**Hand-over after the visit: driverless pallet stacker**

The customer builds automatic transport systems for factories and wants a truck to sell inside them. It fetches pallets from the floor, drives them between lines and sets them on conveyors and low racks, with no one aboard. They expect 300 a year.

- Load: 1,400 kg, centred 600 mm along the forks. Lift: 1,600 mm, laden, within 20 s.
- Pallets: nine-foot plastic, 1,060 wide, 1,200 long, no bottom boards. Each opening runs from 85 to 360 mm off the centreline and is 95 mm high.
- Truck without load: at most 1,050 wide, 1,900 long, and 2,100 high with the forks down. Turning radius at most 1,400 mm.
- Mass with battery: at most 800 kg, for their mezzanine lifts.
- Speed: 1.2 m/s empty, 1 m/s laden. Short ramps of 4%, floor steps of 3 mm.
- Stopping: within 0.5 m from 1 m/s, laden, on the level. ISO 3691-4 applies.
- Energy: 10 hours a charge. Their 24 V chargers press two contacts, 456 and 500 mm above the floor, on the left side as you look towards the load.
- Dry halls, 5 to 40 °C. People will lean on the control panel: allow 300 N.
- Their technicians service it in the aisle, so battery, electrics and motors must be reached from the end away from the load.

Cost: €20,000 a truck to build, and €60,000 for all tooling. The tooling limit is firm.

We have the usual truck maker's shop: machining, sheet and plate work, welding, assembly and paint. Outside we can call on foundries, forges, moulders of plastic and rubber, extruders, gear cutters, electronics houses, and dealers in hydraulics, drives and sensors.

---

### What the load does to the truck

I place the steered wheel 165 mm behind the body's front and the load wheels 960 mm further back. The rated load's centre then lies 40 mm inside the wheelbase, so the load adds only 13.7 kN × 40/960 = 0.6 kN to the drive wheel. Each leg carries about 7.0 kN; I reckon with 7.2.

Load wheels 300 mm further back would be steadier, but the bumper's corner would then sweep 1,539 mm. As placed it sweeps √(350² + 1,070²) + 125 = 1,251 mm.

### Getting under the pallet within 1,050 mm

| Choice | Option | Result |
|---|---|---|
| Support | Counterbalanced | 1,400 × 800/750 = about 1,500 kg of truck; too heavy |
| | Legs outside the pallet | 1,060 + 2 × (10 + 90) = 1,260 wide; too wide |
| | **Legs inside hollow forks** | 950 wide |
| Mast | One stage | upper rollers reach 470 + 1,600 + 47 = 2,117; too high |
| | **Two stages** | 1,355 high when lowered |
| Drive | Two driven wheels, steered by speed difference | the fixed load rollers, 960 away, scrub sideways |
| | **One driven, steered wheel** | turns about the load wheels |
| Lift | Two side rams | a clear view that nobody uses |
| | **One central ram** | one cylinder and one hose-burst valve |

The forks are 180 wide and 680 over both. They clear the pallet's feet by 20 mm outside and 75 inside, and pass 10 mm under its deck.

### Legs that fit inside a fork

Between the fork's ribs there is room for a leg 90 wide and 50 high. At the gusset's toe the moment is 7.2 kN × 691 mm. A box with 6 mm walls would see 214 MPa; solid S355 bar sees 133, so I take the bar.

One roller a leg would carry 7.2 kN against its rated 6.4. Two rollers on a rocker carry 3.6 kN each and both stay on the floor over steps.

The forks are 6 mm folded sheet over two 20 mm ribs. Just above the heel, where they are 70 mm deep, the ribs alone see 6.9 kN × 670 mm over 32,700 mm³, or 141 MPa.

### Lifting 1,600 with an 800 ram

The ram raises the inner mast. Two leaf chains run from the chassis over its sheaves to the carriage and double the travel. With 130 kg allowed for the carriage and 90 for the inner mast, the ram pushes (2 × 1,530 + 90) kg × 9.81 = 31 kN. Even if its whole extended length of 1,900 mm were the 40 mm rod, it would buckle only at 72 kN.

Each chain pulls 7.5 kN on anchors rated 90. The payload presses each carriage roller with 13.7 kN × 685/322/2 = 14.6 kN. Bronze pads in the roller stubs take side thrust.

### Three powered axes

| Axis | Needs | Has |
|---|---|---|
| Traction | 47 N m level at 2% rolling drag; 141 on the 4% ramp | 5.5 N m × 22, about 115 after losses; 300 peak |
| Steering | 0.6 × 5.1 kN × 75 mm/4 = 57 N m on the spot | 0.64 N m × 200, about 110 after losses |
| Ram | 31 kN | about 36 kN after losses, at the relief valve's 200 bar |

The gearbox is rated 300 N m, and 600 in an emergency stop. A crossed roller ring carries the wheel load and the tilting moment: the full brake, 26 N m × 22, can put 5.0 kN on the tyre, 338 mm below the ring, which gives 1.7 kN m. The supplier must confirm the ring and the mast rollers for these loads.

The steering gears need their 150 mm centres held within 0.1. Machining the whole welded chassis for that is dear. Instead, one bolted flange holds the ring's seat and the steering motor's bore, milled in one set-up.

Two castors steady the body. Springs press each down with 640 N and let it move 6 mm, so a 3 mm step can't lift the drive wheel. A 2 mm shim comes out as the drive tyre wears.

### Stopping without tipping

The empty truck's load rollers would lift at an estimated 3.4 m/s², still to be tested. The brake therefore closes in two steps. The first, 10 N m × 22, slows the 680 kg truck, with the rotor's inertia counted as 125 kg more, at 2.4 m/s²; the second adds 16 N m at rest, or sooner if a load keeps the truck rolling.

A total loss of supply would drop both steps at once, and 5.0 kN on the tyre could slow the empty truck at 6.2 m/s². A capacitor buffer on the electrical plate therefore feeds the safety controller, and through it the brake and the motor's encoder, for 1 s at up to 72 W; with scanners and main contactor they draw about 60. It also reports the loss: the controller drops the first step at once and holds the second back as usual. The truck stands after about 1.2/1.6 = 0.75 s at most, because the second step follows early wherever the first gives less than 1.6 m/s².

Two corner scanners, a bumper edge and three stop buttons feed a safety controller, which alone releases the brake. Forks first, the drive wheel loses grip and the load hides the view, so speed is held to 0.3 m/s.

### 300 a year and €60,000 of tools

An injection tool for a cover over a metre high would take the whole tooling budget. The cover therefore curves in one direction only and is bent from flat sheet. Only the console and the small head hood need moulds.

| Pieces | Material | Process and what it asks |
|---|---|---|
| Base plate, gussets, cheeks, carriage plates | S355 | laser, weld; flat outlines |
| Webs, deck, bulkhead, walls | S235 | laser, weld |
| Legs; mast rails 120 × 50 × 12 | S355 | sawn; constant section, tracks unpainted |
| Forks | S355 | laser and press brake; open underside |
| Drive flange | S355 | laser, then milled |
| Ring gear, pinion | 42CrMo4 | turned, hobbed, hardened, ground |
| Motor adapter, sheaves, axles | C45 | turned |
| Thrust pads | phosphor bronze | turned, broached |
| Side panels | DC01, 2 mm | laser and bend |
| Front cover, corner panels | ABS sheet | cut flat, hot-formed |
| Console | ABS | vacuum-formed, routed |
| Head hood | ABS | injection moulded; 1° draft at its foot |
| Electrical plate | aluminium 5052 | laser |

Motors, gearbox, slewing ring, ram, power pack, battery, castors, sensors and controls are bought.

### Leads that turn and climb

The ram's barrel stands still, so the pressure hose never moves. Two carriage cables run in grooves beside the chains, each kept taut by a spring. The drive motor's five leads hang in a free loop from glands round the steering axis and twist with it, up to the stops at ±95°.

### In from the front, out from the front

1. Weld and paint the chassis, masts, carriage and post.
2. Bolt on the flange, then fit load rollers and castors.
3. Raise the bench-built drive unit through the base plate; add both motors from above.
4. Fit the ram and power pack, lower in the mast with its carriage, and set the chains.
5. Slide the battery in from the front; add electrics, post and sensors.
6. Fit side panels, console and, last, the front cover.

For service the front cover draws off alone, and its leads unplug. The battery slides out forwards once its stop bar and top clamp are off.

### Check against the brief

| Target | Verdict |
|---|---|
| 1,400 kg at 600 | legs 133 and fork ribs 141 MPa, of 335 at yield; ram 31 of 36 kN; weld fatigue at the gusset's toe and the heel to be worked out before release; mast, roller ratings and stability at full lift to be tested |
| 1,600 lift within 20 s | met: 2 × 800; 7 l/min gives 13.5 s |
| Pallet openings | met: 20 mm at the tightest side, 10 above |
| 1,050 × 1,900 × 2,100 | met: 950 × 1,705 × 1,858 |
| Radius 1,400 | met: 1,251 |
| 800 kg | 680 planned; to be weighed |
| 1.2 and 1 m/s | met cover first: 2,190 and 1,830 rpm of the motor's rated 2,590; missed forks first, in tight turns and with the forks over 300 mm, where 0.3 m/s is the limit |
| 4% ramp | met for short runs only, above rated torque: 141 N m of the 300 peak; how long the motor bears it is to be worked out |
| 3 mm steps | met rolling: 4 mm of castor travel left just before the shim comes out; missed from rest with the laden load rollers against the step: 2 × 3.5 kN × 0.41 = 2.9 kN, and the drive gives 2.6; the controls must back it off for a run-up, as more torque would pass the gearbox's rating and, with rolling drag, the tyre's grip of 0.6 × 5.1 = 3.1 |
| Stop in 0.5 m | 300 N m gives 2.6 kN; on 2,080 kg and the rotor's 125 that is 1.18 m/s² and 0.42 m, without rolling drag; that leaves 0.08 s for reaction, to be added up from the devices' data; grip and reaction time to be tested |
| ISO 3691-4 | open: forks first, nothing safety-rated sees people behind the load; add detection there or keep people out of those zones; the rest to be tested |
| 10 hours | 25.6 V × 180 Ah / 420 W = 11 h from a new battery run flat; 10 h takes 91% of it, so usable charge and ageing must be worked out; mean power to be tested |
| Charger contacts | met: bars at 456 and 500 |
| 300 N on the panel | brackets 42 MPa of 235 with the push over one bracket's screws; a lean on the front edge is still to be calculated; shell to be tested |
| 5 to 40 °C, dry | paint, zinc and one fan; heat to be tested |
| Service from the front | met for battery, electrical plate and the traction, steering and pump motors; missed for the carriage's sensors and the wire encoder, which are reached from the load's end; I ask the buyer: may these few parts be serviced from there? |
| €20,000 and €60,000 | not costed; quotes for parts, moulds and formers are needed before release; bent covers, laser-cut weldments and the single ram serve them |

Two of the weak spots bear on the buyer's routes and pallets, the first open until the buyer answers:

- Forks-first travel is slow. More speed would take more weight on the drive wheel and a view past the load, so I ask the buyer: do your routes allow 0.3 m/s there, in tight turns and with raised forks?
- 800 mm wide pallets do not fit.

Before release, the supply buffer must be tested by cutting the supply at full speed, with empty forks and with the rated load.

Release also waits for the buyer's answers to my two questions.

design.py (build123d, millimetres) builds the pieces and their assembly, and ends with product, the parts list, where each made piece names the folder of its shop programs. Part 1 of 5:

FILE: design.py
"""Driverless narrow-aisle pallet stacker: 1,400 kg at 600 mm, 1,600 mm of lift. The covered end faces -y, the forks point to +y."""

import math
from functools import cache

from build123d import *


SIDES = (-1, 1)
CLEAR = {3: 3.4, 4: 4.5, 5: 5.5, 6: 6.6, 8: 9, 10: 11, 12: 13.5, 16: 17.5}  # clearance holes by thread; tapped holes are drawn at the major diameter
PITCH = {3: 0.5, 4: 0.7, 5: 0.8, 6: 1, 8: 1.25, 10: 1.5, 12: 1, 16: 2}  # M12 is the sensors' fine thread
BOND = 0.2  # glue line
SHEET = 2  # panels and light brackets
BRACKET = 3  # loaded brackets
EDGE_BREAK = 0.3  # on cut edges that a hand meets; pieces too large to tumble are dressed with a flap disc before they are welded or coated

# Body in plan, on the outer face of the front cover: a flat, a bow, a short straight, a corner, a straight side
BODY_HALF = 401
BODY_REAR = 365
FACE_FLAT = 40
BOW_R, BOW_ANGLE = 2000, 8
CORNER_R = 65

# Front cover, corner panels and side panels
COVER_T, PANEL_T = 4, 3  # drape-formed from sheet
COVER_FOOT = 72
SKIRT_TOP = 262
COVER_REAR, COVER_CREST = 150, 66  # y of its edge under the side panel, and from where its top runs level to slide out under the console
COVER_HOLE = 5.8  # coarse clearance for M5
PANEL_REAR = 122
PANEL_FOOT = 245
PANEL_EDGE = [(290, PANEL_FOOT, 70), (105, 448, 50), (118, 750, 1500), (156, 1056, 45), (395, 1224)]  # x, z, radius
SCANNER_GAP = [(292, COVER_FOOT - 5), (292, 104), (88, 102, 2), (88, 107, 2), (296, 122, 40), (345, 163, 40)]
SCANNER_GAP_REAR = (135, 197)  # y of the gap's end at the top and at the foot of the skirt
COVER_SCREW_X, COVER_SCREW_Z = 278, (88, 184)
SIDE_SCREW_Y, SIDE_SCREW_Z = 137, (290, 720, 1150)
SKIRT_SCREWS = ((220, 120), (330, 120))  # y, z
SIDE_TOP = 1345
RETURN_W, RETURN_SCREW_Z = 52, (305, 702.5, 1100)  # side panel's flange round the outer rail
BUTTON_HOLE = 22.3  # IEC 60947-5-1
STOP_Z, STOP_CUP_D, STOP_CUP_BORE, STOP_CUP_DEEP = 1150, 68, 62, 20
STOP_CUP_FLANGE, STOP_CUP_FLOOR = (78, 3), 4
SIDE_STOP = (208, 1195)  # y, z
CHARGER_AT, CHARGER_SIZE = (232, 478), (135, 92)  # y, z
CHARGER_SCREWS, CHARGER_STUDS = ((-58, -34), (-58, 34), (0, 0)), ((-12, 22), (-34, -22))  # from its middle
SOCKET_AT = (208, 340)  # y, z
HANGER_AT, HANGER, HANGER_FLANGE, HANGER_SCREW = (310, 1197), (54, 92, 20), 22, 60  # the pendant's hanger: y, z; width, height and stand of its face
KEYHOLE, KEYHOLE_PITCH = (11, 6, 12), 40  # head, slot and drop
RATING_PLATE, RATING_PLATE_AT = (80, 45), (255, 845)  # y, z
BAR_Z, BAR_W = (503, 900), 30
DOT_Z, DOT_D = 985, 42
CORNER_LAMP_Z, CORNER_LAMP_H, CORNER_LAMP_X, CORNER_LAMP_REAR, LENS_T = 205, 20, 278, 265, 5
LED_STRIP_X = 352  # where the cover's slot for the LED strip behind the lens begins
LENS_FLANGE, LENS_Z, LENS_PROUD = (64, 6), (478, 1022), 2  # width and thickness behind the cover
LED_BOARD, LED_PLUG_Z, LED_BOARD_SCREWS = (56, 530), 935, ((-22, 495), (22, 715), (-22, 935), (22, 1005))  # x, z
COVER_JUNCTION, COVER_JUNCTION_Z, SERVICE_LOOP_Z = (70, 50, 24), 1066, 770  # where the cover's leads meet and unplug, and how low their loop hangs
BADGE_W, BADGE_TOP, BADGE_H, BADGE_SAG = 276, 355, 56, 14

# Console, in its own plane: v runs up the slope from the front edge
SEAM_Z, SLOPE, SEAM_GAP = 1196, 32, 1.5
CONSOLE_REAR, CONSOLE_H, CONSOLE_T, CONSOLE_R = 243, 24, 4, 14
DISH, DISH_DEEP = [(92, 112, 20), (92, 262, 12), (366, 262, 20), (372, 122, 30), (325, 58, 30)], 4  # x, v, radius; it leaves a raised pad round the post
DISPLAY_AT, DISPLAY_SIZE, DISPLAY_CUT, DISPLAY_R = (-224, 160), (210, 162, 8), (192, 138), 8  # 7 inch panel cut-out
CONTROLS = {"key": (150, 112), "mode": (232, 112), "reset": (310, 112), "power": (310, 196)}
DISPLAY_SCREWS = [(DISPLAY_AT[0] + x, DISPLAY_AT[1] + v) for x in (-70, 70) for v in (-75, 75)]
CONSOLE_ANGLE, CONSOLE_ANGLE_V, CONSOLE_SCREW_OUT, CONSOLE_SCREW_PITCH = (46, 46, 96, 4), 200, 36, 70  # flange, leg, length, thickness

# Post and head
POST_W, POST_D, POST_WALL, POST_R, POST_Y = 150, 120, 6, 9, 172
POST_NOTCH = (POST_W + 8, 138)  # in the console: width, and v where it starts
POST_TOP, HEAD_PLATE, HEAD_PLATE_T = 1660, (222, 148), 8
POST_FOOT, POST_SCREWS, POST_DUCT = ((-156, 156), (100, 238)), ((-140, 140), (120, 218)), (110, 84)
POST_DOWELS, DOWEL, POST_LEAD = ((-110, 150), (110, 190)), (6, 16), 14
HEAD_Z, HEAD_TOP = 1666, 1794
HOOD_FOOT, HOOD_CROWN, HOOD_Y, HOOD_WALL = (234, 160), (208, 136), 163, 3
HOOD_OPENING, HOOD_SHUT = 114, 3  # width at its foot; its edges lean so many degrees, where the mould's halves shut on each other
HOOD_CREASE, HOOD_DRAFT, HOOD_R = 50, 1, 30  # its sides stand upright as far as the crease, and lean in above it
HOOD_VENT_D, HOOD_VENTS, HOOD_VENT_PITCH = 5, (6, 3), 14
HEAD_PILLAR, HEAD_PILLARS = 60, ((-82, 82), (-42, 42))
LIDAR_Y, LIDAR_BASE, LIDAR_D, LIDAR_TOP, LIDAR_SCREWS = 148, (106, 60), 68, 1858, ((-40, 40), (-40, 40))
HEAD_CAMERA_Y, CAMERA, CAMERA_SCREW_X = 100, (104, 28, 32), 30
SPOT_AT, SPOT_TILT, SPOT_D, SPOT_SCREW_X = (58, 1605), 55, 86, 25  # y, z of its pivot
POST_CAMERA_Z, POST_CAMERA_Y, POST_CAMERA_SCREWS = 1443, 86, (48, 1424)
AERIAL_Y, AERIAL_Z, AERIAL_L, AERIAL_DROOP = 185, (1497, 1545), 160, 4
TYPE_PLATE, TYPE_PLATE_Z = (46, 28), 1349

# Chassis
BUMPER_HALF, BUMPER_FRONT, BUMPER_R, BUMPER_Z, BUMPER_DEEP, CARRIER_T = 475, -70, 125, (30, 70), 25, 5
BASE_Z, BASE_T, BASE_REAR = 50, 20, 375
BASE_TOP = BASE_Z + BASE_T
FRAME_HALF = BODY_HALF - COVER_T
WALL_T, WALL_FRONT = 8, 125
WALL_X = FRAME_HALF - WALL_T
WEB_X, WEB_T = 175, 15
DECK_Z, DECK_T = 330, 20
DECK_TOP = DECK_Z + DECK_T
DECK_NOTCH = (352, (180, 236))  # cable way at each side
BULKHEAD_T = 6
GUARD_Y, GUARD_T, GUARD_HOLES, GUARD_HOLE_D = 314, 6, ((144, 180), (-120, 228)), 30  # closes the drive well behind; x and z of the ways for the hose and a cable
SHELF_Z, SHELF_T, SHELF_FRONT = 1162, 8, 100
SCANNER_AT, SCANNER, SCANNER_SCREW = (408, 48), (80, 76), 20
SCANNER_LEAD_X = 372
STRAP_HEAD, STRAP_TAIL = (-12, 10), (20, 40, 70)  # y from its screw: the ends of its head; where its tail droops, meets the floor and ends
STRAP_AT, EDGE_LEAD = (90, 345), (215, 30, 40)  # antistatic strap, and where the switch edge's lead comes in

# Legs and wheels
FORK_X = 250  # 680 over the forks, for open pallets 1,000 wide or more; an 800 wide EUR pallet does not go on
DRIVE_Y, WHEELBASE = 165, 960  # the rated load's centre lies 40 inside it
AXLE_Y = DRIVE_Y + WHEELBASE  # the pivot of each leg's tandem
TANDEM_PITCH, TANDEM_ROOM = 108, 204
LEG_W, LEG_Z, LEG_Y = 90, (20, BASE_TOP), (262, AXLE_Y - TANDEM_ROOM / 2)
GUSSET_T, GUSSET_TOE = 20, 434
CHEEK_T, CHEEK_Z, CHEEK_END = 12, (20, 65), AXLE_Y + TANDEM_ROOM / 2
CHEEK_LAP, CHEEK_TAIL = 160, 24  # each cheek laps the leg's side, and tapers to this height
LOAD_ROLLER_D, LOAD_ROLLER_W, SPACER_T = 80, 60, 2
ROCKER_T, ROCKER_H, ROCKER_BUSH, ROCKER_PIN = 12, 40, 23, 4
ROCKER_X = LOAD_ROLLER_W / 2 + SPACER_T
ROCKER_STOP, ROCKER_STOP_HOLE, ROCKER_STOP_Y = 6, 22, -28  # the head of an M6 screw in the outer rocker stands in a wide hole of the cheek, and stays free on any step that the legs clear; with it and the pivot out, the tandem lifts out
B6204, B3207 = (20, 47, 14), (35, 72, 27)  # bore, outside, width
CASTOR_AT, CASTOR_D, CASTOR_W, CASTOR_H, CASTOR_TRAIL = (289, 140), 115, 50, 150, 35
CASTOR_PLATE, CASTOR_HOLES, CASTOR_SEAT_T = (135, 110, 5), ((-52.5, 52.5), (-40, 40)), 12
CASTOR_ARM, CASTOR_SWING = (70, 30, 6, 27), 5  # swing arm: pivot to axle, height, thickness, tail; degrees each way, which is 6 mm at the wheel
CASTOR_SPRING, CASTOR_SPRING_X, CASTOR_SPRING_Z = (6, 32, 76), 57, (58, 128)  # wire, outside, free length; two of 107 N/mm halfway along the arm press each castor down with 640 N

# Drive unit, about the steering axis
WHEEL_D, WHEEL_W, WHEEL_PCD, WHEEL_SCREWS = 230, 75, 76, 5
DRIVE_WELL = 296
GEARBOX_TOP, GEARBOX_PILOT, LAYSHAFT_X = 302, 100, 70
HELICAL_RATIO, BEVEL_RATIO = 110 / 30, 6
SLEW_BORE, SLEW_OD, SLEW_H, SLEW_PITCH, SLEW_INNER_PCD, SLEW_OUTER_PCD, SLEW_SCREWS = 115, 240, 28, 178, 139, 217, 8
FLANGE_D, FLANGE_T, FLANGE_LOBE, FLANGE_FLAT = 252, 20, 80, 122.5  # the drive flange carries slewing ring and steering motor; its flat clears the battery's tray
FLANGE_TOP = DECK_TOP + FLANGE_T
FLANGE_EAR, FLANGE_EAR_R, FLANGE_EAR_ANGLES, FLANGE_PITCH = 28, 143, (-20, 115, 225), 1.75  # it stands on the deck by three ears, with an M12 screw in each
SLEW_RECESS, REGISTER_PLAY, PILOT_PLAY, LEAD_IN = 2, 0.15, 0.04, 0.5  # the gears' centres hold within 0.1, and their backlash allows 0.33
SLEW_SEAT_Z = DECK_TOP + SLEW_RECESS
SLEW_Z = SLEW_SEAT_Z - SLEW_H
SLEW_LAND, SLEW_SPIGOT = 164, (SLEW_BORE - 0.04, 6)
MODULE, RING_TEETH, PINION_TEETH, GEAR_W, BACKLASH, ROOT_R = 2.5, 100, 20, 20, 0.12, 1
STEER_ANGLE, STEER_CENTRES = -45, MODULE * (RING_TEETH + PINION_TEETH) / 2
STEER_PILOT, STEER_SCREW, STEER_SHAFT, PINION_W = 56, 26.5, 16, 24
PINION_Z = GEARBOX_TOP - 2
ADAPTER_D, ADAPTER_H, ADAPTER_SINK, MOTOR_PILOT, MOTOR_PCD = 176, 26, 9, 80, 158
ADAPTER_SPIGOT = SLEW_BORE - 0.4  # a guide only: the gearbox's neck and the motor's pilot share the adapter's one bore
STEER_STOP, STEER_PIN, STEER_PIN_OUT, STEER_PIN_Z = 95, (12, 30), 9, 10  # degrees each way; a dowel in the adapter's rim meets the ends of a notch in the flange
MOTOR_NOTCH, FLANGE_NOTCH = (75, 90), (108, FLANGE_T + 2)  # in the bulkhead: half width and height, so that the motor lifts off its gearbox and the flange slides in
MOTOR_Z, MOTOR_D, MOTOR_L, MOTOR_SHAFT = SLEW_SEAT_Z + ADAPTER_H, 140, 234, 19
HOME_SWITCH_AT, SWITCH_L = (137, 256), 60  # x and z of its face
GEARBOX_HEAD, GEARBOX_COLUMN, STEER_NOSE = (236, 266), (44, 122), 44

# Mast, with the forks down
FORKS_UP, STROKE = 210, 800
MAST_UP = FORKS_UP / 2
RAIL_D, RAIL_W, RAIL_T = 120, 50, 12
MAST_TOP, CAP_T, INNER_FOOT = 1335, 15, 75
OVERTRAVEL = (3, 20)  # the carriage's room below and above its travel, so that only the ram ends the lift
INNER_TOP = MAST_TOP + OVERTRAVEL[1]
OUTER_Y, INNER_Y, RAIL_GAP = 305, 315, 4
MAST_FRONT = OUTER_Y - RAIL_D / 2
INNER_X = FRAME_HALF - RAIL_W - RAIL_GAP
RETURN_SCREW_X, RETURN_TAPPED = FRAME_HALF - RAIL_T / 2, 12  # the side panels' screws go blind into the edge of the web, so that no hole opens on a roller's track
TIE_Z, TIE_H, TIE_T = 410, 60, 12
FINGER_GAP, TIE_ARCH = 30, ((98, 216), 30)  # cap and top tie pass bulkhead and console so far behind (ISO 13854 asks 25); x and height of the tie's arches over the sheaves
ROLLER_PLAY = 1  # the rails are gauged after welding, their tracks are left unpainted, and the rollers are picked from sizes in steps of 0.5
ROLLER_D = RAIL_D - 2 * RAIL_T - ROLLER_PLAY
MAST_ROLLERS = ((OUTER_Y - ROLLER_PLAY / 2, 130), (OUTER_Y + ROLLER_PLAY / 2, 470))  # y, z: each lies on the flange that the load presses it to
CARRIAGE_ROLLERS = ((INNER_Y - ROLLER_PLAY / 2, 148), (INNER_Y + ROLLER_PLAY / 2, 470))
STOP_SCREW_Z = CARRIAGE_ROLLERS[0][1] - ROLLER_D / 2 - 8 - OVERTRAVEL[0]
STUB_SPIGOT, STUB_HOLE, STUB_COLLAR, STUB_L = (24.9, 11.8), 25, (46, 8), 40
STUB_SEAT, SHEAVE_SEAT = B3207[0] - 0.02, B3207[1] - 0.03  # g6 under the standing ring, N7 round the turning one
PAD_D, PAD_PITCH, PAD_L, PAD_KEY, PAD_GAP = 24, 1.5, 16, 8, 0.2  # a bronze thrust pad in each roller's stub bears on the rail's web; it is set through the stub, 2 mm each way
PAD_TAPPED, PAD_KEY_WAY = 17, 11
PAD_FACE = RAIL_GAP + RAIL_W - RAIL_T - PAD_GAP
CLIP_GROOVE, CLIP_SLOT, BORE_CLIP_GROOVE, BORE_CLIP_SLOT = 33, 1.6, 75, 2.65  # DIN 471 35 and DIN 472 72
RAM_Y, RAM_BORE, RAM_ROD, RAM_TUBE, RAM_HOOP, RAM_SPIGOT = 345, 50, 40, 60, 62, (24.8, 20)
BEAM_W, BEAM_H = 60, 70
RAM_Z, RAM_PORT_Z, RAM_FLOOR, RAM_TOP, PISTON_H = BASE_TOP + BEAM_H, 180, 200, 1090, 40
CLAMP_SCREW_X, CLAMP_EAR = 46, 22
CROSSHEAD = (207, 50, 100)
CROSSHEAD_Z = INNER_TOP - CAP_T - CROSSHEAD[2]
SHEAVE_PCD, SHEAVE_D, SHEAVE_SPAN, SHEAVE_LIP, KEEPER_GAP = 110, 128, (3, 56), 64, 3
SHEAVE_Z = INNER_TOP - CAP_T - KEEPER_GAP - SHEAVE_D / 2
CHAIN_H, CHAIN_TREAD, CABLE_D, CABLE_GROOVE = 15, (9, 34), 7, (44.5, 52.5)  # leaf chain LH1034, 15.875 pitch; reeving cable for bends of 7.5 diameters
CHAIN_X, REEVED_X = (CROSSHEAD[0] / 2 + sum(z) / 2 for z in (CHAIN_TREAD, CABLE_GROOVE))
CHAIN_FRONT, CHAIN_REAR = RAM_Y - SHEAVE_PCD / 2, RAM_Y + SHEAVE_PCD / 2
ANCHOR_L, ANCHOR_HEAD, ANCHOR_OUT = 90, 36, 40  # stud, head, and the stud's length over its plate; each end of a chain draws in 32, and 3% of wear over the sheave is 29
EYE_BOLT_D, EYE_BOLT_PITCH, EYE_BOLT_L, EYE_BOLT_COLLAR, EYE_BOLT_E, EYE_BOLT_OUTER, EYE_BOLT_INNER, EYE_BOLT_H = 6, 1, 13, 20, 6, 36, 20, 36  # thread, collar, ring, height
CABLE_SPRING, CABLE_GRIP = (1.6, 16, 130), (2, 45, 105)  # wire, outside, and between its hooks' centres; wire, and where the sleeve begins and ends

# Carriage and forks, lowered
FORK_FACE, FACE_T, CARRIAGE_Z = 450, 10, (74, 520)
FACE_Y = FORK_FACE - FACE_T
FORK_L, FORK_W, FORK_H, FORK_T, FORK_R, FORK_TOP, FORK_TIP = 1185, 180, 65, 6, 14, 85, (130, 84)
RIB_T, RIB_FRONT, TIP_T, ROLLER_PLATE_T, BAR_T = 20, 380, 15, 15, 12
RIB_FOOT, HEEL_L, HEEL_R, HEEL_TOP = 16, 240, 35, 150
BUFFER, BUFFER_Z = (80, HEEL_R, 40), 100  # stops the pallet short of the heel's radius, and leaves it 1,150 of fork
ROLLER_PLATE_X = INNER_X - RAIL_W - RAIL_GAP
LUG_Z, LUG_T = 300, 20
TIP_SENSOR_Y, TIP_SENSOR, TIP_SCREW_X = FORK_FACE + FORK_L - 30, (40, 44, 28), 13
LOAD_FRONT = FORK_FACE + BUFFER[1] + 8  # the pallet as it is carried, short of the buffers
FLAP_X, FLAP_Z, FLAP_W, FLAP_T, FLAP_R, FLAP_SCREWS = 95, (92, 370), 50, 0.8, 4, ((-14, 14), (356,))
FLAP_BREAK = 0.2  # its edges are brushed
FLAP_FREE = 8  # degrees; without a pallet the leaf stands 41 beyond the buffers, and its vane is off the switch
VANE_L, VANE_Z, VANE_SLOT, VANE_GAP = 94, (100, 126), (10, (84, 132)), 2  # the vane covers the switch from 25 before the buffers until the pallet is home; width and z of its slot
VANE_X = FLAP_X - FLAP_W / 2 - FLAP_R  # the face that the switch sees
PALLET_SWITCH_Y, PALLET_SWITCH_Z, SWITCH_LUG_X, SWITCH_LUG = 421, 111, 84, (34, 28, 8)  # the lug's reach, height and thickness
TIP_LEAD_X, CONDUIT, RIB_HOLE = 55, (10, 2, 810), (412, 150)  # conduit: outside, wall, length
CARRIAGE_CLIP, SENSOR_LEAD = (75, 275), 5  # x, z
WIRE_AT, ENCODER_Z, ENCODER_SCREW_X = (-95, 405), 106, 38

# Battery, power pack and electrics
BATTERY_X, BATTERY_Y, BATTERY_H, BATTERY_SCREW_X = (-362, -127), (56, 234), 470, (-55, 55)
BATTERY_TOP = DECK_TOP + SHEET + BATTERY_H
BATTERY_HANDLE, BATTERY_STOP, BATTERY_STOP_PITCH = (120, 26, 200), (120, 20, 12), 80  # width, reach, height; the bar before the battery
PACK_AT, PACK_Z, PACK_SCREW_X, PACK_BLOCK = (270, 166), 607, 41, (110, 64)
PACK_PLATE_T, PACK_PLATE_SCREWS, PACK_HEAD_HOLE = 6, ((196, 338), (580, 634)), 16.6
HOSE_HOLE, HOSE_D, HOSE_BEND = (152, 222), 15, 57  # compact two-braid hose DN8
PLATE_X, PLATE_Z, PLATE_T, PLATE_STAND, PLATE_SCREWS = (-360, 360), (875, 1155), 6, 15, ((-340, 340), (895, 1135))
UPPER_ROW, LOWER_ROW, EAR, EAR_T = 1085, 945, 12, 4
BOARD_PLUGS = [(13 * k, y) for y in (40, -40) for k in range(-4, 5)]
BOARD_AT, BOARD, BOARD_T, BOARD_SCREWS, BOARD_STAND = (10, UPPER_ROW), (140, 100), 1.6, ((-65, 65), (-45, 45)), 10
FAN_AT, FAN_SCREW, SPEAKER_AT, SPEAKER_SCREW = (-40, 800), 35.75, (160, 790), 31
LOW_SWITCH_AT, REEVED_HOLE = (125, 440), (106, 392)  # x, z
REEVED_CLIP_Z, REEVED_TOP, REEVED_FOOT = (540, 730), 852, 215  # the carriage's cables are clipped up the bulkhead and turn forward over the motor's loop; on the carriage they pass under the anchors' studs
LOOP_Z, LOOP_PITCH, LOOP_BOW = 820, 32, 108  # the drive motor's leads hang from glands round the steering axis, and bow out this far from it
LOOP_GLANDS = [(k * LOOP_PITCH, DRIVE_Y - LOOP_PITCH / 2) for k in (-1, 0, 1)] + [(s * LOOP_PITCH / 2, DRIVE_Y + LOOP_PITCH / 2) for s in SIDES]

# Standard parts
SOCKET_HEAD = {3: 5.5, 4: 7, 5: 8.5, 6: 10, 8: 13, 10: 16, 12: 18}
BUTTON_HEAD = {4: (7.6, 2.2), 5: (9.5, 2.75), 6: (10.5, 3.3)}
STANDOFFS = {(3, BOARD_STAND): (5.5, 6, 6), (6, PLATE_STAND): (10, 8, 11), (6, HEAD_PILLAR): (10, 10, 12)}  # thread and length: across flats, stud, tapped depth
GLAND, GLAND_PITCH, GLAND_THREAD, GLAND_H = 16, 1.5, 7, 23
CLIP_WALL, CLIP_LEGS, CLIP_SCREW = 2.3, 1.8, 8.5  # P-clip: band with its liner, both legs, and from the cable's side to the screw
WASHER = (6.4, 20, 0, 1.5)  # bore, outside, and its two faces

# Inside the bought drive parts
WHEEL_Z = WHEEL_D / 2
B32007, B32004, B6006, B6205 = (35, 62, 18), (20, 42, 15), (30, 55, 13), (25, 52, 15)
WHEEL_BEARINGS, LAY_BEARINGS, INPUT_BEARING, MOTOR_BEARINGS = (51, 96), (185, 225), GEARBOX_TOP - 1, (0, MOTOR_L - 19)
HELICAL_Z, MOTOR_SHAFT_L, RUNNING = (243, 259), 40, 0.04
BRAKE_D, BRAKE_H, ENCODER_H = 128, 48.4, 25
TERMINAL_W, TERMINAL_Z, TERMINAL_OUT = 84, (30, 90), 100  # the terminal box lies low on the motor, so that its leads have a long free length
MOTOR_GLAND_R, MOTOR_GLAND_ANGLES = 81, (-10, 0, 10, -20, 20)  # three phases, brake and encoder
STEER_TOP, STEER_PLUGS = 186, [(-14, 0), (14, 0), (0, -22)]  # power, encoder, and the encoder's safety channel
CASTOR_UNDER, CASTOR_AXLE = CASTOR_H - CASTOR_PLATE[2], 20
CASTOR_PIVOT, CASTOR_PIN, CASTOR_ARM_X = (CASTOR_TRAIL - CASTOR_ARM[0], CASTOR_D / 2), 16, CASTOR_W / 2 + 3
CASTOR_LEDGE, CASTOR_POST, CASTOR_STUB = (74, 34), 17, 66
ROLLER_RACE, SHEAVE_RACE, LOAD_RACE = 58, 50, 28.6
PACK_PORT, VALVE_X, VALVE_END, PUMP_TOP, PUMP_STUD_X, PUMP_STUD_Y = -PACK_BLOCK[0] / 2 - 14, -22, -112, 240, 26, -68

# Bought sensors, lamps and controls
SCANNER_BASE = 36
SPOT_HALF, SPOT_LENS = 22, 74
AERIAL_STUD = (6, 8)  # thread, length
DISPLAY_DEEP, SCREEN, SCREEN_ROOM = 42, (154, 108), 1.5
BUTTON_D, BUTTON_NUT, BUTTON_DEEP, STOP_DEEP = 22, 6, 40, 47
CHARGER_T, CHARGER_BAR, CHARGER_SINK, CHARGER_STUD_L = 14, (104, 20), 8, 16

# Bought electrics
BATTERY_POSTS = [(-60, -50), (20, -50), (80, -50)]  # plus, minus, data
PLUG_H = 8
PLUGS = {"Main controller": (5, 2), "Ethernet switch": (2, 4), "Safety controller": (4, 6), "Converter": (4, 2), "Fuse block": (3, 3), "Negative bar": (1, 6), "Traction drive": (5, 2), "Steering drive": (4, 2),
         "Pump drive": (4, 2), "Contactor": (1, 3), "Supply buffer": (1, 2)}  # columns, rows
EDGE_PLUGS = {"Pallet camera": ((1, 0), [8]), "RFID reader": ((0, 1), [0]), "Junction box": ((0, -1), [22 * k for k in range(-2, 3)])}  # the edge, and places along it: no plug points at the ram
FAN_DEEP, SPEAKER_DEEP = 25, 38
COVER_PLUGS = [(x, y) for x in (-20, 0) for y in (-12, 12)]
ENCODER_BOX, ENCODER_OUT = 58, 40

# The load
PALLET, PALLET_DECK, PALLET_FOOT, FOOT = (1060, 1200), 50, 95, (170, 220)
BOX, BOX_BASE, BOX_DIP, BOX_H, LID_H, BOX_WALL = (1000, 1200), 315, (760, 110), 1135, 43, 15


# ---------------------------------------------------------------- features that many pieces share

ADD, CUT, KEEP = Mode.ADD, Mode.SUBTRACT, Mode.INTERSECT
ON = (Align.CENTER, Align.CENTER, Align.MIN)


def sin(angle):
    return math.sin(math.radians(angle))


def cos(angle):
    return math.cos(math.radians(angle))


def span(middle, size):
    return middle - size / 2, middle + size / 2


def grid(xs, ys):
    return [(x, y) for x in xs for y in ys]


def ring_of(d, count, start=0):
    return [(d / 2 * cos(start + 360 * k / count), d / 2 * sin(start + 360 * k / count)) for k in range(count)]


def both_sides(half):
    """A whole outline from its right half."""
    return [*half, *[(-p[0], *p[1:]) for p in reversed(half)]]


def outline(corners, mode=ADD):
    """Sketches a closed outline through (x, y) or (x, y, radius) corners."""
    points, edges, ends = [Vector(*c[:2]) for c in corners], [], []
    for k, corner in enumerate(corners):
        point, r = points[k], corner[2] if len(corner) > 2 else 0
        back, ahead = (points[k - 1] - point).normalized(), (points[(k + 1) % len(points)] - point).normalized()
        half = back.get_angle(ahead) / 2
        ends.append([point + way * (r * cos(half) / sin(half)) for way in (back, ahead)])
        if r:
            edges.append(Edge.make_three_point_arc(ends[k][0], point + (back + ahead).normalized() * (r / sin(half) - r), ends[k][1]))
    edges += [Edge.make_line(a[1], b[0]) for a, b in zip(ends, ends[1:] + ends[:1]) if (a[1] - b[0]).length > 1e-6]
    face = Face(Wire(edges))
    add(face if face.normal_at().Z > 0 else -face, mode=mode)


def patch(xs, ys, r=0, mode=ADD):
    """Sketches a rectangle between limits."""
    with Locations((sum(xs) / 2, sum(ys) / 2)):
        size = abs(xs[1] - xs[0]), abs(ys[1] - ys[0])
        RectangleRounded(*size, r, mode=mode) if r else Rectangle(*size, mode=mode)


def holes(d, places, mode=CUT):
    with Locations(*places):
        Circle(d / 2, mode=mode)


def block(xs, ys, zs, r=0, mode=ADD):
    """A box between limits, its upright edges rounded by r."""
    with BuildSketch(Plane.XY.offset(min(zs))) as foot:
        patch(xs, ys, r)
    extrude(foot.sketch, abs(zs[1] - zs[0]), mode=mode)


def rod(d, start, end, mode=ADD):
    way = Vector(end) - Vector(start)
    with Locations(Plane(start, z_dir=way)):
        Cylinder(d / 2, way.length, align=ON, mode=mode)


def drilled(d, mouth, floor):
    """A blind hole that ends in the drill's point."""
    rod(d, mouth, floor, CUT)
    with Locations(Plane(floor, z_dir=Vector(floor) - Vector(mouth))):
        Cone(d / 2, 0, 0.3 * d, align=ON, mode=CUT)


def rods(d, places, zs, mode=ADD):
    with Locations(*[(x, y, min(zs)) for x, y in places]):
        Cylinder(d / 2, abs(zs[1] - zs[0]), align=ON, mode=mode)


def hexagon(across_flats, zs, mode=ADD):
    with BuildSketch(Plane.XY.offset(min(zs))) as six:
        RegularPolygon(across_flats / 2, 6, major_radius=False)
    extrude(six.sketch, abs(zs[1] - zs[0]), mode=mode)


def turned(profile, mode=ADD):
    """Revolves (diameter, z) or (diameter, z, radius) corners about the z axis."""
    with BuildSketch(Plane.XZ) as section:
        outline([(p[0] / 2, *p[1:]) for p in profile])
    revolve(section.sketch, Axis.Z, mode=mode)


def sleeve(bore, outside, zs, mode=ADD):
    turned([(bore, zs[0]), (outside, zs[0]), (outside, zs[1]), (bore, zs[1])], mode)


def folded(path, t, r, plane, width):
    """A strip folded along path, which is its left face, with inside radius r; it runs along the plane's normal over width."""
    points = [Vector(*p) for p in path]
    ways = [(b - a).normalized() for a, b in zip(points, points[1:])]
    left, right = [], []
    for point, a, b in zip(points, [ways[0], *ways], [*ways, ways[-1]]):
        other = point + Vector(a.Y + b.Y, -a.X - b.X) * (t / (1 + a.dot(b)))
        turn = a.cross(b).Z
        radii = [(), ()] if abs(turn) < 1e-6 else [(r,), (r + t,)] if turn > 0 else [(r + t,), (r,)]
        left.append((point.X, point.Y, *radii[0]))
        right.append((other.X, other.Y, *radii[1]))
    with BuildSketch(plane.offset(min(width))) as section:
        outline(left + right[::-1])
    extrude(section.sketch, abs(width[1] - width[0]), dir=plane.z_dir)


def dressed(blank, least_hole=32):
    """A plate or strip with the edges of its upper and lower face broken; smaller holes stay as they are cut."""
    with BuildPart() as plate:
        add(blank)
        chamfer([e for face in plate.faces().filter_by(Plane.XY) for wire in face.wires() if wire.length > 3 * least_hole for e in wire.edges()], EDGE_BREAK)
    return plate.part


def dressed_folding(blank, shortest, size=EDGE_BREAK):
    """A folded piece with its cut edges broken; holes and the short edges in corners and reliefs stay as they are cut."""
    with BuildPart() as piece:
        add(blank)
        normals = {}
        for face in piece.faces():
            for edge in face.edges():
                normals.setdefault(edge, []).append(face.normal_at(edge @ 0.5))
        chamfer([e for e, n in normals.items() if e.length > shortest and not e.is_closed and n[0].dot(n[-1]) < 0.5], size)
    return piece.part


def level(z):
    """The place of a plate drawn in x and y, its underside at z."""
    return Location((0, 0, z))


def across(y):
    """The place of a plate drawn in x and z, its rear face at y."""
    return Plane.XZ.offset(-y).location


def along(x):
    """The place of a plate drawn in y and z, its left face at x."""
    return Plane.YZ.offset(x).location


def pair_along(inner, t):
    return [along(-inner - t), along(inner)]


def facing(point, way, x_dir=None):
    """A place whose z axis points that way."""
    return Plane(point, x_dir=x_dir or ((0, 1, 0) if abs(way[0]) > 0.99 else Vector(1, 0, 0) - Vector(way) * way[0]), z_dir=way).location


UP, DOWN, FRONT, REAR, LEFT, RIGHT = (0, 0, 1), (0, 0, -1), (0, -1, 0), (0, 1, 0), (-1, 0, 0), (1, 0, 0)


# ---------------------------------------------------------------- covers

SEAM = Plane((0, 0, SEAM_Z), x_dir=(1, 0, 0), z_dir=(0, -sin(SLOPE), cos(SLOPE)))


def seam_z(y):
    return SEAM_Z + y * sin(SLOPE) / cos(SLOPE)


def on_bow(x, out=0):
    """The place on the cover's front at x, out from its face; z points outward."""
    angle = math.copysign(math.degrees(math.asin((abs(x) - FACE_FLAT) / BOW_R)), x)
    way = Vector(sin(angle), -cos(angle), 0)
    return facing(Vector(x, BOW_R * (1 - cos(angle)), 0) + way * out, tuple(way))


def plan(out, rear):
    """The body's outline, out from the cover's face, from the left side at y = rear round to the right."""
    straight = (BODY_HALF - FACE_FLAT - BOW_R * sin(BOW_ANGLE) - CORNER_R * (1 - sin(BOW_ANGLE))) / cos(BOW_ANGLE)
    with BuildLine(mode=Mode.PRIVATE) as half:
        bow = JernArc((FACE_FLAT, -out), (1, 0), BOW_R + out, BOW_ANGLE)
        link = Line(bow @ 1, bow @ 1 + (bow % 1) * straight)
        corner = JernArc(link @ 1, link % 1, CORNER_R + out, 90 - BOW_ANGLE)
        Line(corner @ 1, (BODY_HALF + out, rear))
    return Wire([*half.edges(), Edge.make_line((-FACE_FLAT, -out), (FACE_FLAT, -out)), *[e.mirror(Plane.YZ) for e in half.edges()]])


def draped(blank, out, t):
    """A sheet t thick that follows the body inside the solid blank, its inner face out from the cover's; its edges stand square to it."""
    wall = Shell([Face.extrude(e, (0, 0, HEAD_Z)) for e in plan(out, BODY_REAR + 10).edges()])
    sheet = Shell(Compound(wall.intersect(blank)).faces())
    face = sheet.faces().sort_by(SortBy.AREA)[-1]
    outward = face.normal_at().dot(face.center() - Vector(0, BODY_REAR / 2, face.center().Z)) > 0
    return Solid.thicken(sheet, t if outward else -t)


@cache
def make_front_cover():
    """It draws off forward over the scanners; side panels and console stay on."""
    crest = seam_z(COVER_CREST) - SEAM_GAP - COVER_T
    with BuildPart() as blank:
        with BuildSketch(Plane.YZ):
            outline([(-10, COVER_FOOT), (BODY_REAR - 3, COVER_FOOT), (BODY_REAR - 3, SKIRT_TOP), (COVER_REAR, SKIRT_TOP, 6), (COVER_REAR, crest), (COVER_CREST, crest), (-10, seam_z(-10) - SEAM_GAP - COVER_T)])
        extrude(amount=BODY_HALF + 10, both=True)
        gap_top = SCANNER_GAP[-1][1]
        with BuildSketch(Plane.XZ.offset(10)):
            for s in SIDES:
                outline([(s * p[0], *p[1:]) for p in [*SCANNER_GAP, (BODY_HALF + 20, gap_top), (BODY_HALF + 20, COVER_FOOT - 5)]])
                patch((s * LED_STRIP_X, s * (BODY_HALF + 20)), span(CORNER_LAMP_Z, CORNER_LAMP_H / 2))
            with Locations((0, sum(BAR_Z) / 2)):
                SlotOverall(BAR_Z[1] - BAR_Z[0] + 0.8, BAR_W + 0.8, rotation=90)
            holes(DOT_D + 0.8, [(0, DOT_Z)], ADD)
            holes(STOP_CUP_D + 0.5, [(0, STOP_Z)], ADD)
        extrude(amount=-10 - PANEL_REAR, mode=CUT)
        with BuildSketch(Plane.YZ):
            patch((PANEL_REAR - 10, BODY_REAR), (COVER_FOOT - 5, gap_top))
            patch((PANEL_REAR - 10, CORNER_LAMP_REAR - 12), span(CORNER_LAMP_Z, CORNER_LAMP_H / 2))
            holes(COVER_HOLE, grid([SIDE_SCREW_Y], SIDE_SCREW_Z), ADD)
        extrude(amount=BODY_HALF + 10, both=True, mode=CUT)
    with BuildPart() as cover:
        add(draped(blank.part, -COVER_T, COVER_T))
        with Locations(*[Pos(0, 0, z) * on_bow(s * COVER_SCREW_X) for s in SIDES for z in COVER_SCREW_Z]):
            Cylinder(COVER_HOLE / 2, 3 * COVER_T, mode=CUT)
    return cover.part


@cache
def make_skirt():
    """Behind each scanner, drawn in y and z."""
    top = SCANNER_GAP[-1][1] - SEAM_GAP
    with BuildPart() as skirt:
        with BuildSketch():
            outline([(SCANNER_GAP_REAR[1], COVER_FOOT), (BODY_REAR - 3, COVER_FOOT), (BODY_REAR - 3, top), (SCANNER_GAP_REAR[0], top, 3)])
            holes(COVER_HOLE, SKIRT_SCREWS)
        extrude(amount=COVER_T)
    return skirt.part


@cache
def make_right_corner_panel():
    with BuildPart() as blank:
        with BuildSketch(Plane.XZ.offset(10)):
            outline([(BODY_HALF + 10, PANEL_FOOT), *PANEL_EDGE, (PANEL_EDGE[-1][0], HEAD_Z - 10), (BODY_HALF + 10, HEAD_Z - 10)])
        extrude(amount=-10 - PANEL_REAR + SEAM_GAP)
        split(bisect_by=SEAM.offset(-SEAM_GAP - COVER_T), keep=Keep.BOTTOM)
    with BuildPart() as panel:
        add(draped(blank.part, BOND, PANEL_T))
    return panel.part


def mirrored(part):
    with BuildPart() as other:
        add(part)
        mirror(about=Plane.YZ, mode=Mode.REPLACE)
    return other.part


def make_left_corner_panel():
    return mirrored(make_right_corner_panel())


def lamp_band(front, rear, height, out, t):
    """A strip round the right corner at the corner lamp's level, from x = front to y = rear."""
    with BuildPart() as blank:
        with BuildSketch(Plane.XZ.offset(10)):
            patch((front, BODY_HALF + 40), span(CORNER_LAMP_Z, height), 0.4 * height)
        extrude(amount=-10 - BODY_REAR)
        with BuildSketch(Plane.YZ):
            patch((-40, rear), span(CORNER_LAMP_Z, height + 0.2), 0.4 * height)
        extrude(amount=BODY_HALF + 40, mode=KEEP)
    with BuildPart() as band:
        add(draped(blank.part, out, t))
    return band.part


@cache
def make_right_corner_lens():
    return lamp_band(CORNER_LAMP_X, CORNER_LAMP_REAR, CORNER_LAMP_H, BOND, LENS_T)


def make_left_corner_lens():
    return mirrored(make_right_corner_lens())


@cache
def make_right_led_strip():
    return lamp_band(LED_STRIP_X + 7, CORNER_LAMP_REAR - 20, 8, -2.5, 2.5)


def make_left_led_strip():
    return mirrored(make_right_led_strip())


def side_panel(with_ports):
    inner = BODY_HALF + SHEET - RETURN_W
    with BuildPart() as panel:
        folded([(BODY_HALF, PANEL_REAR), (BODY_HALF, BODY_REAR), (inner, BODY_REAR)], SHEET, SHEET, Plane.XY, (PANEL_FOOT, SIDE_TOP - 3 * SHEET))
        folded([(BODY_HALF, SIDE_TOP - 40), (BODY_HALF, SIDE_TOP - SHEET), (inner, SIDE_TOP - SHEET)], SHEET, SHEET, Plane.XZ, (-CONSOLE_REAR - 3, -BODY_REAR + 2 * SHEET))
        with BuildSketch(Plane.YZ.offset(BODY_HALF - 1)):
            outline([(PANEL_REAR - 1, seam_z(PANEL_REAR - 1) - SEAM_GAP), (CONSOLE_REAR, seam_z(CONSOLE_REAR) - SEAM_GAP), (PANEL_REAR - 1, SIDE_TOP + 9)], ADD)
            holes(COVER_HOLE, grid([SIDE_SCREW_Y], SIDE_SCREW_Z), ADD)
            holes(BUTTON_HOLE, [SIDE_STOP, SOCKET_AT] if with_ports else [SIDE_STOP], ADD)
            if with_ports:
                holes(4, grid(HANGER_AT[:1], span(HANGER_AT[1], 2 * HANGER_SCREW)), ADD)
                with Locations(CHARGER_AT):
                    RectangleRounded(CHARGER_SIZE[0] + 3, CHARGER_SIZE[1] + 3, 11.5)
        extrude(amount=SHEET + 2, mode=CUT)
        for z in RETURN_SCREW_Z:
            rod(COVER_HOLE, (RETURN_SCREW_X, BODY_REAR - 1, z), (RETURN_SCREW_X, BODY_REAR + 5, z), CUT)
    return panel.part


def make_right_side_panel():
    return dressed_folding(side_panel(False), 2 * SHEET)


def make_left_side_panel():
    return mirrored(dressed_folding(side_panel(True), 2 * SHEET))


def make_pendant_hanger():
    """Its flanges lie on z = 0, and y points up; the pendant's two studs drop into the keyholes."""
    (width, height, stand), (head, slot, drop) = HANGER, KEYHOLE
    half = [(height / 2 + HANGER_FLANGE, SHEET), (height / 2, SHEET), (height / 2, stand)]
    with BuildPart() as hanger:
        folded(both_sides(half)[::-1], SHEET, SHEET, Plane.YZ, span(0, width))
        with BuildSketch():
            holes(CLEAR[4], grid([0], span(0, 2 * HANGER_SCREW)), ADD)
            for y in span(0, KEYHOLE_PITCH):
                holes(head, [(0, y + drop / 2)], ADD)
                with Locations((0, y)):
                    SlotCenterToCenter(drop, slot, rotation=90)
        extrude(amount=stand, mode=CUT)
    return hanger.part


def make_signal_lens():
    """Drawn in x and z, its back on z = 0."""
    width, t = LENS_FLANGE
    with BuildPart() as lens:
        block(span(0, width), LENS_Z, (0, t), 10)
        with BuildSketch(Plane.XY.offset(t)):
            with Locations((0, sum(BAR_Z) / 2)):
                SlotOverall(BAR_Z[1] - BAR_Z[0], BAR_W, rotation=90)
            holes(DOT_D, [(0, DOT_Z)], ADD)
        extrude(amount=COVER_T + LENS_PROUD)
        rods(3, LED_BOARD_SCREWS, (0, t), CUT)
    return lens.part


def make_stop_cup():
    """Its mouth lies on z = 0, flush with the cover."""
    (flange, t), floor = STOP_CUP_FLANGE, -STOP_CUP_DEEP - STOP_CUP_FLOOR
    with BuildPart() as cup:
        turned([(STOP_CUP_BORE, 0), (STOP_CUP_D, 0), (STOP_CUP_D, -COVER_T), (flange, -COVER_T), (flange, -COVER_T - t), (STOP_CUP_D, -COVER_T - t), (STOP_CUP_D, floor),
                (BUTTON_HOLE, floor), (BUTTON_HOLE, -STOP_CUP_DEEP), (STOP_CUP_BORE, -STOP_CUP_DEEP)])
    return cup.part


def make_badge():
    with BuildPart() as blank:
        with BuildSketch(Plane.XZ.offset(10)) as shield:
            with BuildLine():
                low = BADGE_TOP - BADGE_H
                Polyline((-BADGE_W / 2, low), (-BADGE_W / 2, BADGE_TOP), (BADGE_W / 2, BADGE_TOP), (BADGE_W / 2, low))
                ThreePointArc((-BADGE_W / 2, low), (0, low - BADGE_SAG), (BADGE_W / 2, low))
            make_face()
            fillet(shield.vertices(), 8)
        extrude(amount=-40)
    with BuildPart() as badge:
        add(draped(blank.part, BOND, SHEET))
    return badge.part


def console_section(inset, w, lean):
    """The console's outline at height w over its seam, in its own plane."""
    edge = plan(-inset, CONSOLE_REAR - inset - lean)
    with BuildPart() as prism:
        with BuildSketch() as foot:
            add(Face(Wire([*edge.edges(), Edge.make_line(edge @ 0, edge @ 1)])))
            fillet(foot.vertices().group_by(Axis.Y)[-1], 24 - inset)
        extrude(amount=HEAD_Z, dir=UP)
    face = SEAM.to_local_coords(section(prism.part, SEAM.offset(w), mode=Mode.PRIVATE).face())
    return face if face.normal_at().Z > 0 else -face


def console_body(wall, foot=0):
    """The console as a solid from w = foot up, or with wall the room under it."""
    top = CONSOLE_H - wall
    with BuildPart() as body:
        loft([console_section(wall + w / 10, w, w * sin(SLOPE) * 1.2 - wall / 6) for w in (foot, top)], ruled=True)
        fillet(body.faces().sort_by(Axis.Z)[-1].edges(), CONSOLE_R - wall)
        with BuildSketch(Plane.XY.offset(top - DISH_DEEP)):
            outline(both_sides(DISH))
            if wall:
                offset(amount=wall / 4)
        extrude(amount=DISH_DEEP + 1, taper=-60, mode=CUT)
    return body.part


CONSOLE_ANGLES = [(s * x, s * way) for s in SIDES for x, way in ((WALL_X, -1), (POST_W / 2, 1))]  # the face that each is welded to, and the way its flange points
CONSOLE_SCREWS = [(x + way * CONSOLE_SCREW_OUT, v) for x, way in CONSOLE_ANGLES for v in span(CONSOLE_ANGLE_V, CONSOLE_SCREW_PITCH)]


@cache
def make_console():
    with BuildPart() as console:
        add(console_body(0))
        add(console_body(CONSOLE_T), mode=CUT)
        with BuildSketch():
            patch(span(0, POST_NOTCH[0]), (POST_NOTCH[1], 400), 10)
            with Locations(DISPLAY_AT):
                RectangleRounded(*DISPLAY_CUT, DISPLAY_R)
            holes(BUTTON_HOLE, CONTROLS.values(), ADD)
            holes(CLEAR[4], CONSOLE_SCREWS + DISPLAY_SCREWS, ADD)
        extrude(amount=CONSOLE_H + 1, mode=CUT)
    return console.part


@cache
def make_console_angle():
    """The flange's top lies on z = 0, the leg's back on x = 0."""
    flange, leg, length, t = CONSOLE_ANGLE
    with BuildPart() as angle:
        folded([(0, -leg), (0, 0), (flange, 0)], t, t, Plane.XZ, span(0, length))
        rods(4, grid([CONSOLE_SCREW_OUT], span(0, CONSOLE_SCREW_PITCH)), (-t, 0), CUT)
    return angle.part


HOOD_WAIST, HOOD_UPPER = HOOD_FOOT[0] / 2 - HOOD_CREASE * sin(HOOD_DRAFT) / cos(HOOD_DRAFT), HEAD_TOP - HEAD_Z - HOOD_CREASE
HOOD_LEAN = math.degrees(math.atan((HOOD_WAIST - HOOD_CROWN[0] / 2) / HOOD_UPPER))


def hood_body(wall):
    """The hood as a solid, or with wall the room under it."""
    with BuildPart() as body:
        with BuildSketch():
            RectangleRounded(HOOD_FOOT[0] - 2 * wall, HOOD_FOOT[1] - 2 * wall, HOOD_R - wall)
        extrude(amount=HOOD_CREASE, taper=HOOD_DRAFT)
        extrude(body.faces().sort_by(Axis.Z)[-1], HOOD_UPPER - wall, taper=HOOD_LEAN)
        fillet(body.faces().sort_by(Axis.Z)[-1].edges(), 12 - wall)
    return body.part


def hood_opening():
    """Clears the lidar and the camera; its sides have draft."""
    with BuildPart() as opening:
        with BuildSketch(Plane.XY.offset(-1)):
            patch(span(0, HOOD_OPENING), (-HOOD_FOOT[1], LIDAR_Y + LIDAR_BASE[0] / 2 - HOOD_Y), 2)
        extrude(amount=HEAD_TOP - HEAD_Z + 2, taper=-HOOD_SHUT)
        with Locations(*[(x, y, HEAD_TOP - HEAD_Z - HOOD_WALL - 1) for x, y in grid(*HEAD_PILLARS)]):
            Cylinder(CLEAR[6] / 2, HOOD_WALL + 2, align=ON)
    return opening.part


def hood_blank():
    """As it leaves the mould."""
    with BuildPart() as hood:
        add(hood_body(0))
        add(hood_body(HOOD_WALL), mode=CUT)
        add(hood_opening(), mode=CUT)
    return hood.part

def make_head_hood():
    """A field of vents is drilled in each cheek, above the crease."""
    middle = (HOOD_WAIST + HOOD_CROWN[0] / 2) / 2
    with BuildPart() as hood:
        add(hood_blank())
        with Locations(*[facing((s * middle, 0, HOOD_CREASE + HOOD_UPPER / 2), (s * cos(HOOD_LEAN), 0, sin(HOOD_LEAN)), REAR) for s in SIDES]):
            with GridLocations(HOOD_VENT_PITCH, HOOD_VENT_PITCH, *HOOD_VENTS):
                Cylinder(HOOD_VENT_D / 2, 3 * HOOD_WALL, mode=CUT)
    return hood.part


# ---------------------------------------------------------------- post and head

POST_FRONT, POST_Z = POST_Y - POST_D / 2, SHELF_Z + 2 * SHELF_T
HEAD_DECK = POST_TOP + HEAD_PLATE_T
LIDAR_Z = HEAD_DECK + HEAD_PILLAR + BRACKET
POST_CAMERA_EYE, SPOT_LEAD_Z = POST_CAMERA_Z + CAMERA[2] / 2, SPOT_AT[1] - 62


def make_post():
    with BuildPart() as post:
        block(span(0, POST_W), span(POST_Y, POST_D), (POST_Z, POST_TOP), POST_R)
        block(span(0, POST_W - 2 * POST_WALL), span(POST_Y, POST_D - 2 * POST_WALL), (POST_Z, POST_TOP), POST_R - POST_WALL, CUT)
        with BuildSketch(Plane.XZ.offset(-POST_FRONT)):
            holes(5, [*grid(span(0, 2 * SPOT_SCREW_X), [SPOT_AT[1]]), *grid(span(0, 2 * POST_CAMERA_SCREWS[0]), POST_CAMERA_SCREWS[1:])], ADD)
            holes(POST_LEAD, grid([0], (POST_CAMERA_EYE, SPOT_LEAD_Z)), ADD)
        extrude(amount=-POST_WALL, mode=CUT)
        for z in AERIAL_Z:
            rod(AERIAL_STUD[0], (-POST_W / 2, AERIAL_Y, z), (POST_W / 2, AERIAL_Y, z), CUT)
    return post.part


def plate_duct():
    patch(span(0, POST_DUCT[0]), span(POST_Y, POST_DUCT[1]), 12, CUT)


def make_post_foot():
    with BuildPart() as foot:
        with BuildSketch():
            patch(*POST_FOOT, 8)
            plate_duct()
            holes(CLEAR[8], grid(*POST_SCREWS))
            holes(DOWEL[0] + 0.3, POST_DOWELS)
        extrude(amount=SHELF_T)
    return foot.part


PILLARS = [(x, HOOD_Y + y) for x, y in grid(*HEAD_PILLARS)]


def make_head_plate():
    with BuildPart() as plate:
        with BuildSketch():
            patch(span(0, HEAD_PLATE[0]), span(HOOD_Y, HEAD_PLATE[1]), 26)
            plate_duct()
            holes(6, PILLARS)
            holes(CLEAR[4], grid(span(0, 2 * CAMERA_SCREW_X), [HEAD_CAMERA_Y]))
        extrude(amount=HEAD_PLATE_T)
    return plate.part


def make_levelling_plate():
    """Shims on the pillars under it level the lidar's plane; as drawn it needs none."""
    with BuildPart() as plate:
        with BuildSketch():
            patch(span(0, 2 * HEAD_PILLARS[0][1] + 22), (LIDAR_Y - LIDAR_BASE[0] / 2 + 5, HOOD_Y + HEAD_PILLARS[1][1] + 12), 16)
            holes(CLEAR[6], PILLARS)
            holes(CLEAR[5], [(x, LIDAR_Y + y) for x, y in grid(*LIDAR_SCREWS)])
            holes(36, [(0, POST_Y)])
        extrude(amount=BRACKET)
    return plate.part


def make_spot_bracket():
    """Drawn about the lamp's pivot."""
    half, back = SPOT_D / 2 + 2, POST_FRONT - SPOT_AT[0] - BRACKET
    with BuildPart() as bracket:
        folded([(half, -14), (half, back), (-half, back), (-half, -14)], BRACKET, BRACKET, Plane.XY, span(0, 28))
        fillet(bracket.edges().filter_by(Axis.X).group_by(Axis.Y)[0], 10)
        rod(CLEAR[6], (-SPOT_D, 0, 0), (SPOT_D, 0, 0), CUT)
        for s in SIDES:
            rod(CLEAR[5], (s * SPOT_SCREW_X, back, 0), (s * SPOT_SCREW_X, back + BRACKET, 0), CUT)
    return bracket.part


def make_camera_bracket():
    with BuildPart() as bracket:
        folded([(POST_CAMERA_Y - 14, POST_CAMERA_Z), (POST_FRONT, POST_CAMERA_Z), (POST_FRONT, POST_CAMERA_SCREWS[1] - 9)], BRACKET, BRACKET, Plane.YZ, span(0, 120))
        rods(CLEAR[4], grid(span(0, 2 * CAMERA_SCREW_X), [POST_CAMERA_Y]), (POST_CAMERA_Z - BRACKET, POST_CAMERA_Z), CUT)
        for s in SIDES:
            rod(CLEAR[5], (s * POST_CAMERA_SCREWS[0], POST_FRONT - BRACKET, POST_CAMERA_SCREWS[1]), (s * POST_CAMERA_SCREWS[0], POST_FRONT, POST_CAMERA_SCREWS[1]), CUT)
    return bracket.part


def label_plate(size):
    with BuildPart() as plate:
        block(span(0, size[0]), span(0, size[1]), (0, SHEET), 3)
    return plate.part


def make_type_plate():
    return label_plate(TYPE_PLATE)


def make_rating_plate():
    return label_plate(RATING_PLATE)


# ---------------------------------------------------------------- chassis

BULKHEAD_Y = MAST_FRONT - BULKHEAD_T
STEER_AT = (STEER_CENTRES * cos(STEER_ANGLE), DRIVE_Y + STEER_CENTRES * sin(STEER_ANGLE))
STEER_SCREWS = grid(*[span(c, 2 * STEER_SCREW) for c in STEER_AT])
SLEW_OUTER_HOLES = ring_of(SLEW_OUTER_PCD, SLEW_SCREWS, 180 / SLEW_SCREWS)
FLANGE_SCREWS = [(FLANGE_EAR_R * cos(a), DRIVE_Y + FLANGE_EAR_R * sin(a)) for a in FLANGE_EAR_ANGLES]
SCANNER_SCREWS = grid(span(0, 2 * SCANNER_AT[0]), span(SCANNER_AT[1], 2 * SCANNER_SCREW))
BATTERY_SCREWS = [sum(BATTERY_X) / 2 + x for x in BATTERY_SCREW_X]
BATTERY_STOP_AT = (sum(BATTERY_X) / 2, BATTERY_Y[0] - BATTERY_STOP[1] / 2 - 0.5)
BATTERY_STOP_SCREWS = grid(span(BATTERY_STOP_AT[0], BATTERY_STOP_PITCH), BATTERY_STOP_AT[1:])
PACK_SCREWS = grid(span(PACK_AT[0], 2 * PACK_SCREW_X), [PACK_Z])
CHARGER_HOLES = [(CHARGER_AT[0] + y, CHARGER_AT[1] + z) for y, z in CHARGER_SCREWS]


def bumper_line(inset, rear):
    half, front, r = BUMPER_HALF - inset, BUMPER_FRONT + inset, BUMPER_R - inset
    return [(-half, rear), (-half, front, r), (half, front, r), (half, rear)]


def base_plate_blank():
    with BuildPart() as plate:
        with BuildSketch():
            outline(bumper_line(BUMPER_DEEP + CARRIER_T, BASE_REAR))
            holes(DRIVE_WELL, [(0, DRIVE_Y)])
            for s in SIDES:
                holes(200, [(s * CASTOR_AT[0], CASTOR_AT[1])])
                patch(span(s * FORK_X, LEG_W + 1), (LEG_Y[0], BASE_REAR), mode=CUT)
            holes(CLEAR[5], SCANNER_SCREWS)
            holes(CLEAR[10], [(0, RAM_Y)])
            holes(6, [STRAP_AT])
            holes(20, [EDGE_LEAD[:2]])
        extrude(amount=BASE_T)
    return plate.part


def make_base_plate():
    return dressed(base_plate_blank())


def bumper_carrier_blank():
    with BuildPart() as carrier:
        folded([p[:2] for p in bumper_line(BUMPER_DEEP + CARRIER_T, BASE_REAR)], CARRIER_T, BUMPER_R - BUMPER_DEEP - CARRIER_T, Plane.XY, BUMPER_Z)
        rod(CLEAR[8], (EDGE_LEAD[0], BUMPER_FRONT, EDGE_LEAD[2]), (EDGE_LEAD[0], 0, EDGE_LEAD[2]), CUT)
    return carrier.part


def make_bumper_carrier():
    return dressed(bumper_carrier_blank())


def make_switch_edge():
    with BuildPart() as edge:
        folded([p[:2] for p in bumper_line(BUMPER_DEEP - BOND, BASE_REAR)], BUMPER_DEEP - BOND, BUMPER_R - BUMPER_DEEP + BOND, Plane.XY, BUMPER_Z)
        rim = [e for z in (0, -1) for e in edge.edges().group_by(Axis.Z)[z]]
        fillet([e for e in rim if abs((e @ 0.5).X) > BUMPER_HALF - 1 or (e @ 0.5).Y < BUMPER_FRONT + 1 or e.geom_type == GeomType.CIRCLE and e.radius > BUMPER_R - 1], 15)
    return edge.part


@cache
def make_web():
    with BuildPart() as web:
        with BuildSketch():
            outline([(25, BASE_TOP), (BASE_REAR, BASE_TOP), (BASE_REAR, RAM_Z + 60), (RAM_Y, DECK_Z), (25, DECK_Z)])
            holes(12, [(DRIVE_Y, HOME_SWITCH_AT[1])])
            holes(50, [(280, 245)])
        extrude(amount=WEB_T)
    return web.part


def make_drive_deck():
    notch, (y0, y1) = DECK_NOTCH
    with BuildPart() as deck:
        with BuildSketch():
            outline(both_sides([(160, 14), (WALL_X, 42, 58), (WALL_X, y0), (notch, y0, 10), (notch, y1, 10), (WALL_X, y1), (WALL_X, MAST_FRONT), (FORK_X + GUSSET_T / 2 + 6, MAST_FRONT, 10), (FORK_X + GUSSET_T / 2 + 6, RAM_Y, 6)]))
            holes(FLANGE_D + 2, [(0, DRIVE_Y)])
            holes(STEER_PILOT + 4, [STEER_AT])
            holes(12, FLANGE_SCREWS)
            holes(6, BATTERY_STOP_SCREWS + grid(span(0, 2 * REEVED_X), [CHAIN_FRONT]))
            holes(RAM_HOOP, [(0, RAM_Y)])
            holes(16, grid(span(0, 2 * CHAIN_X), [CHAIN_FRONT]))
            holes(28, [HOSE_HOLE])
        extrude(amount=DECK_T)
        for s in SIDES:
            rod(6, (s * CLAMP_SCREW_X, RAM_Y, DECK_T / 2), (s * CLAMP_SCREW_X, RAM_Y - 16, DECK_T / 2), CUT)
    return deck.part
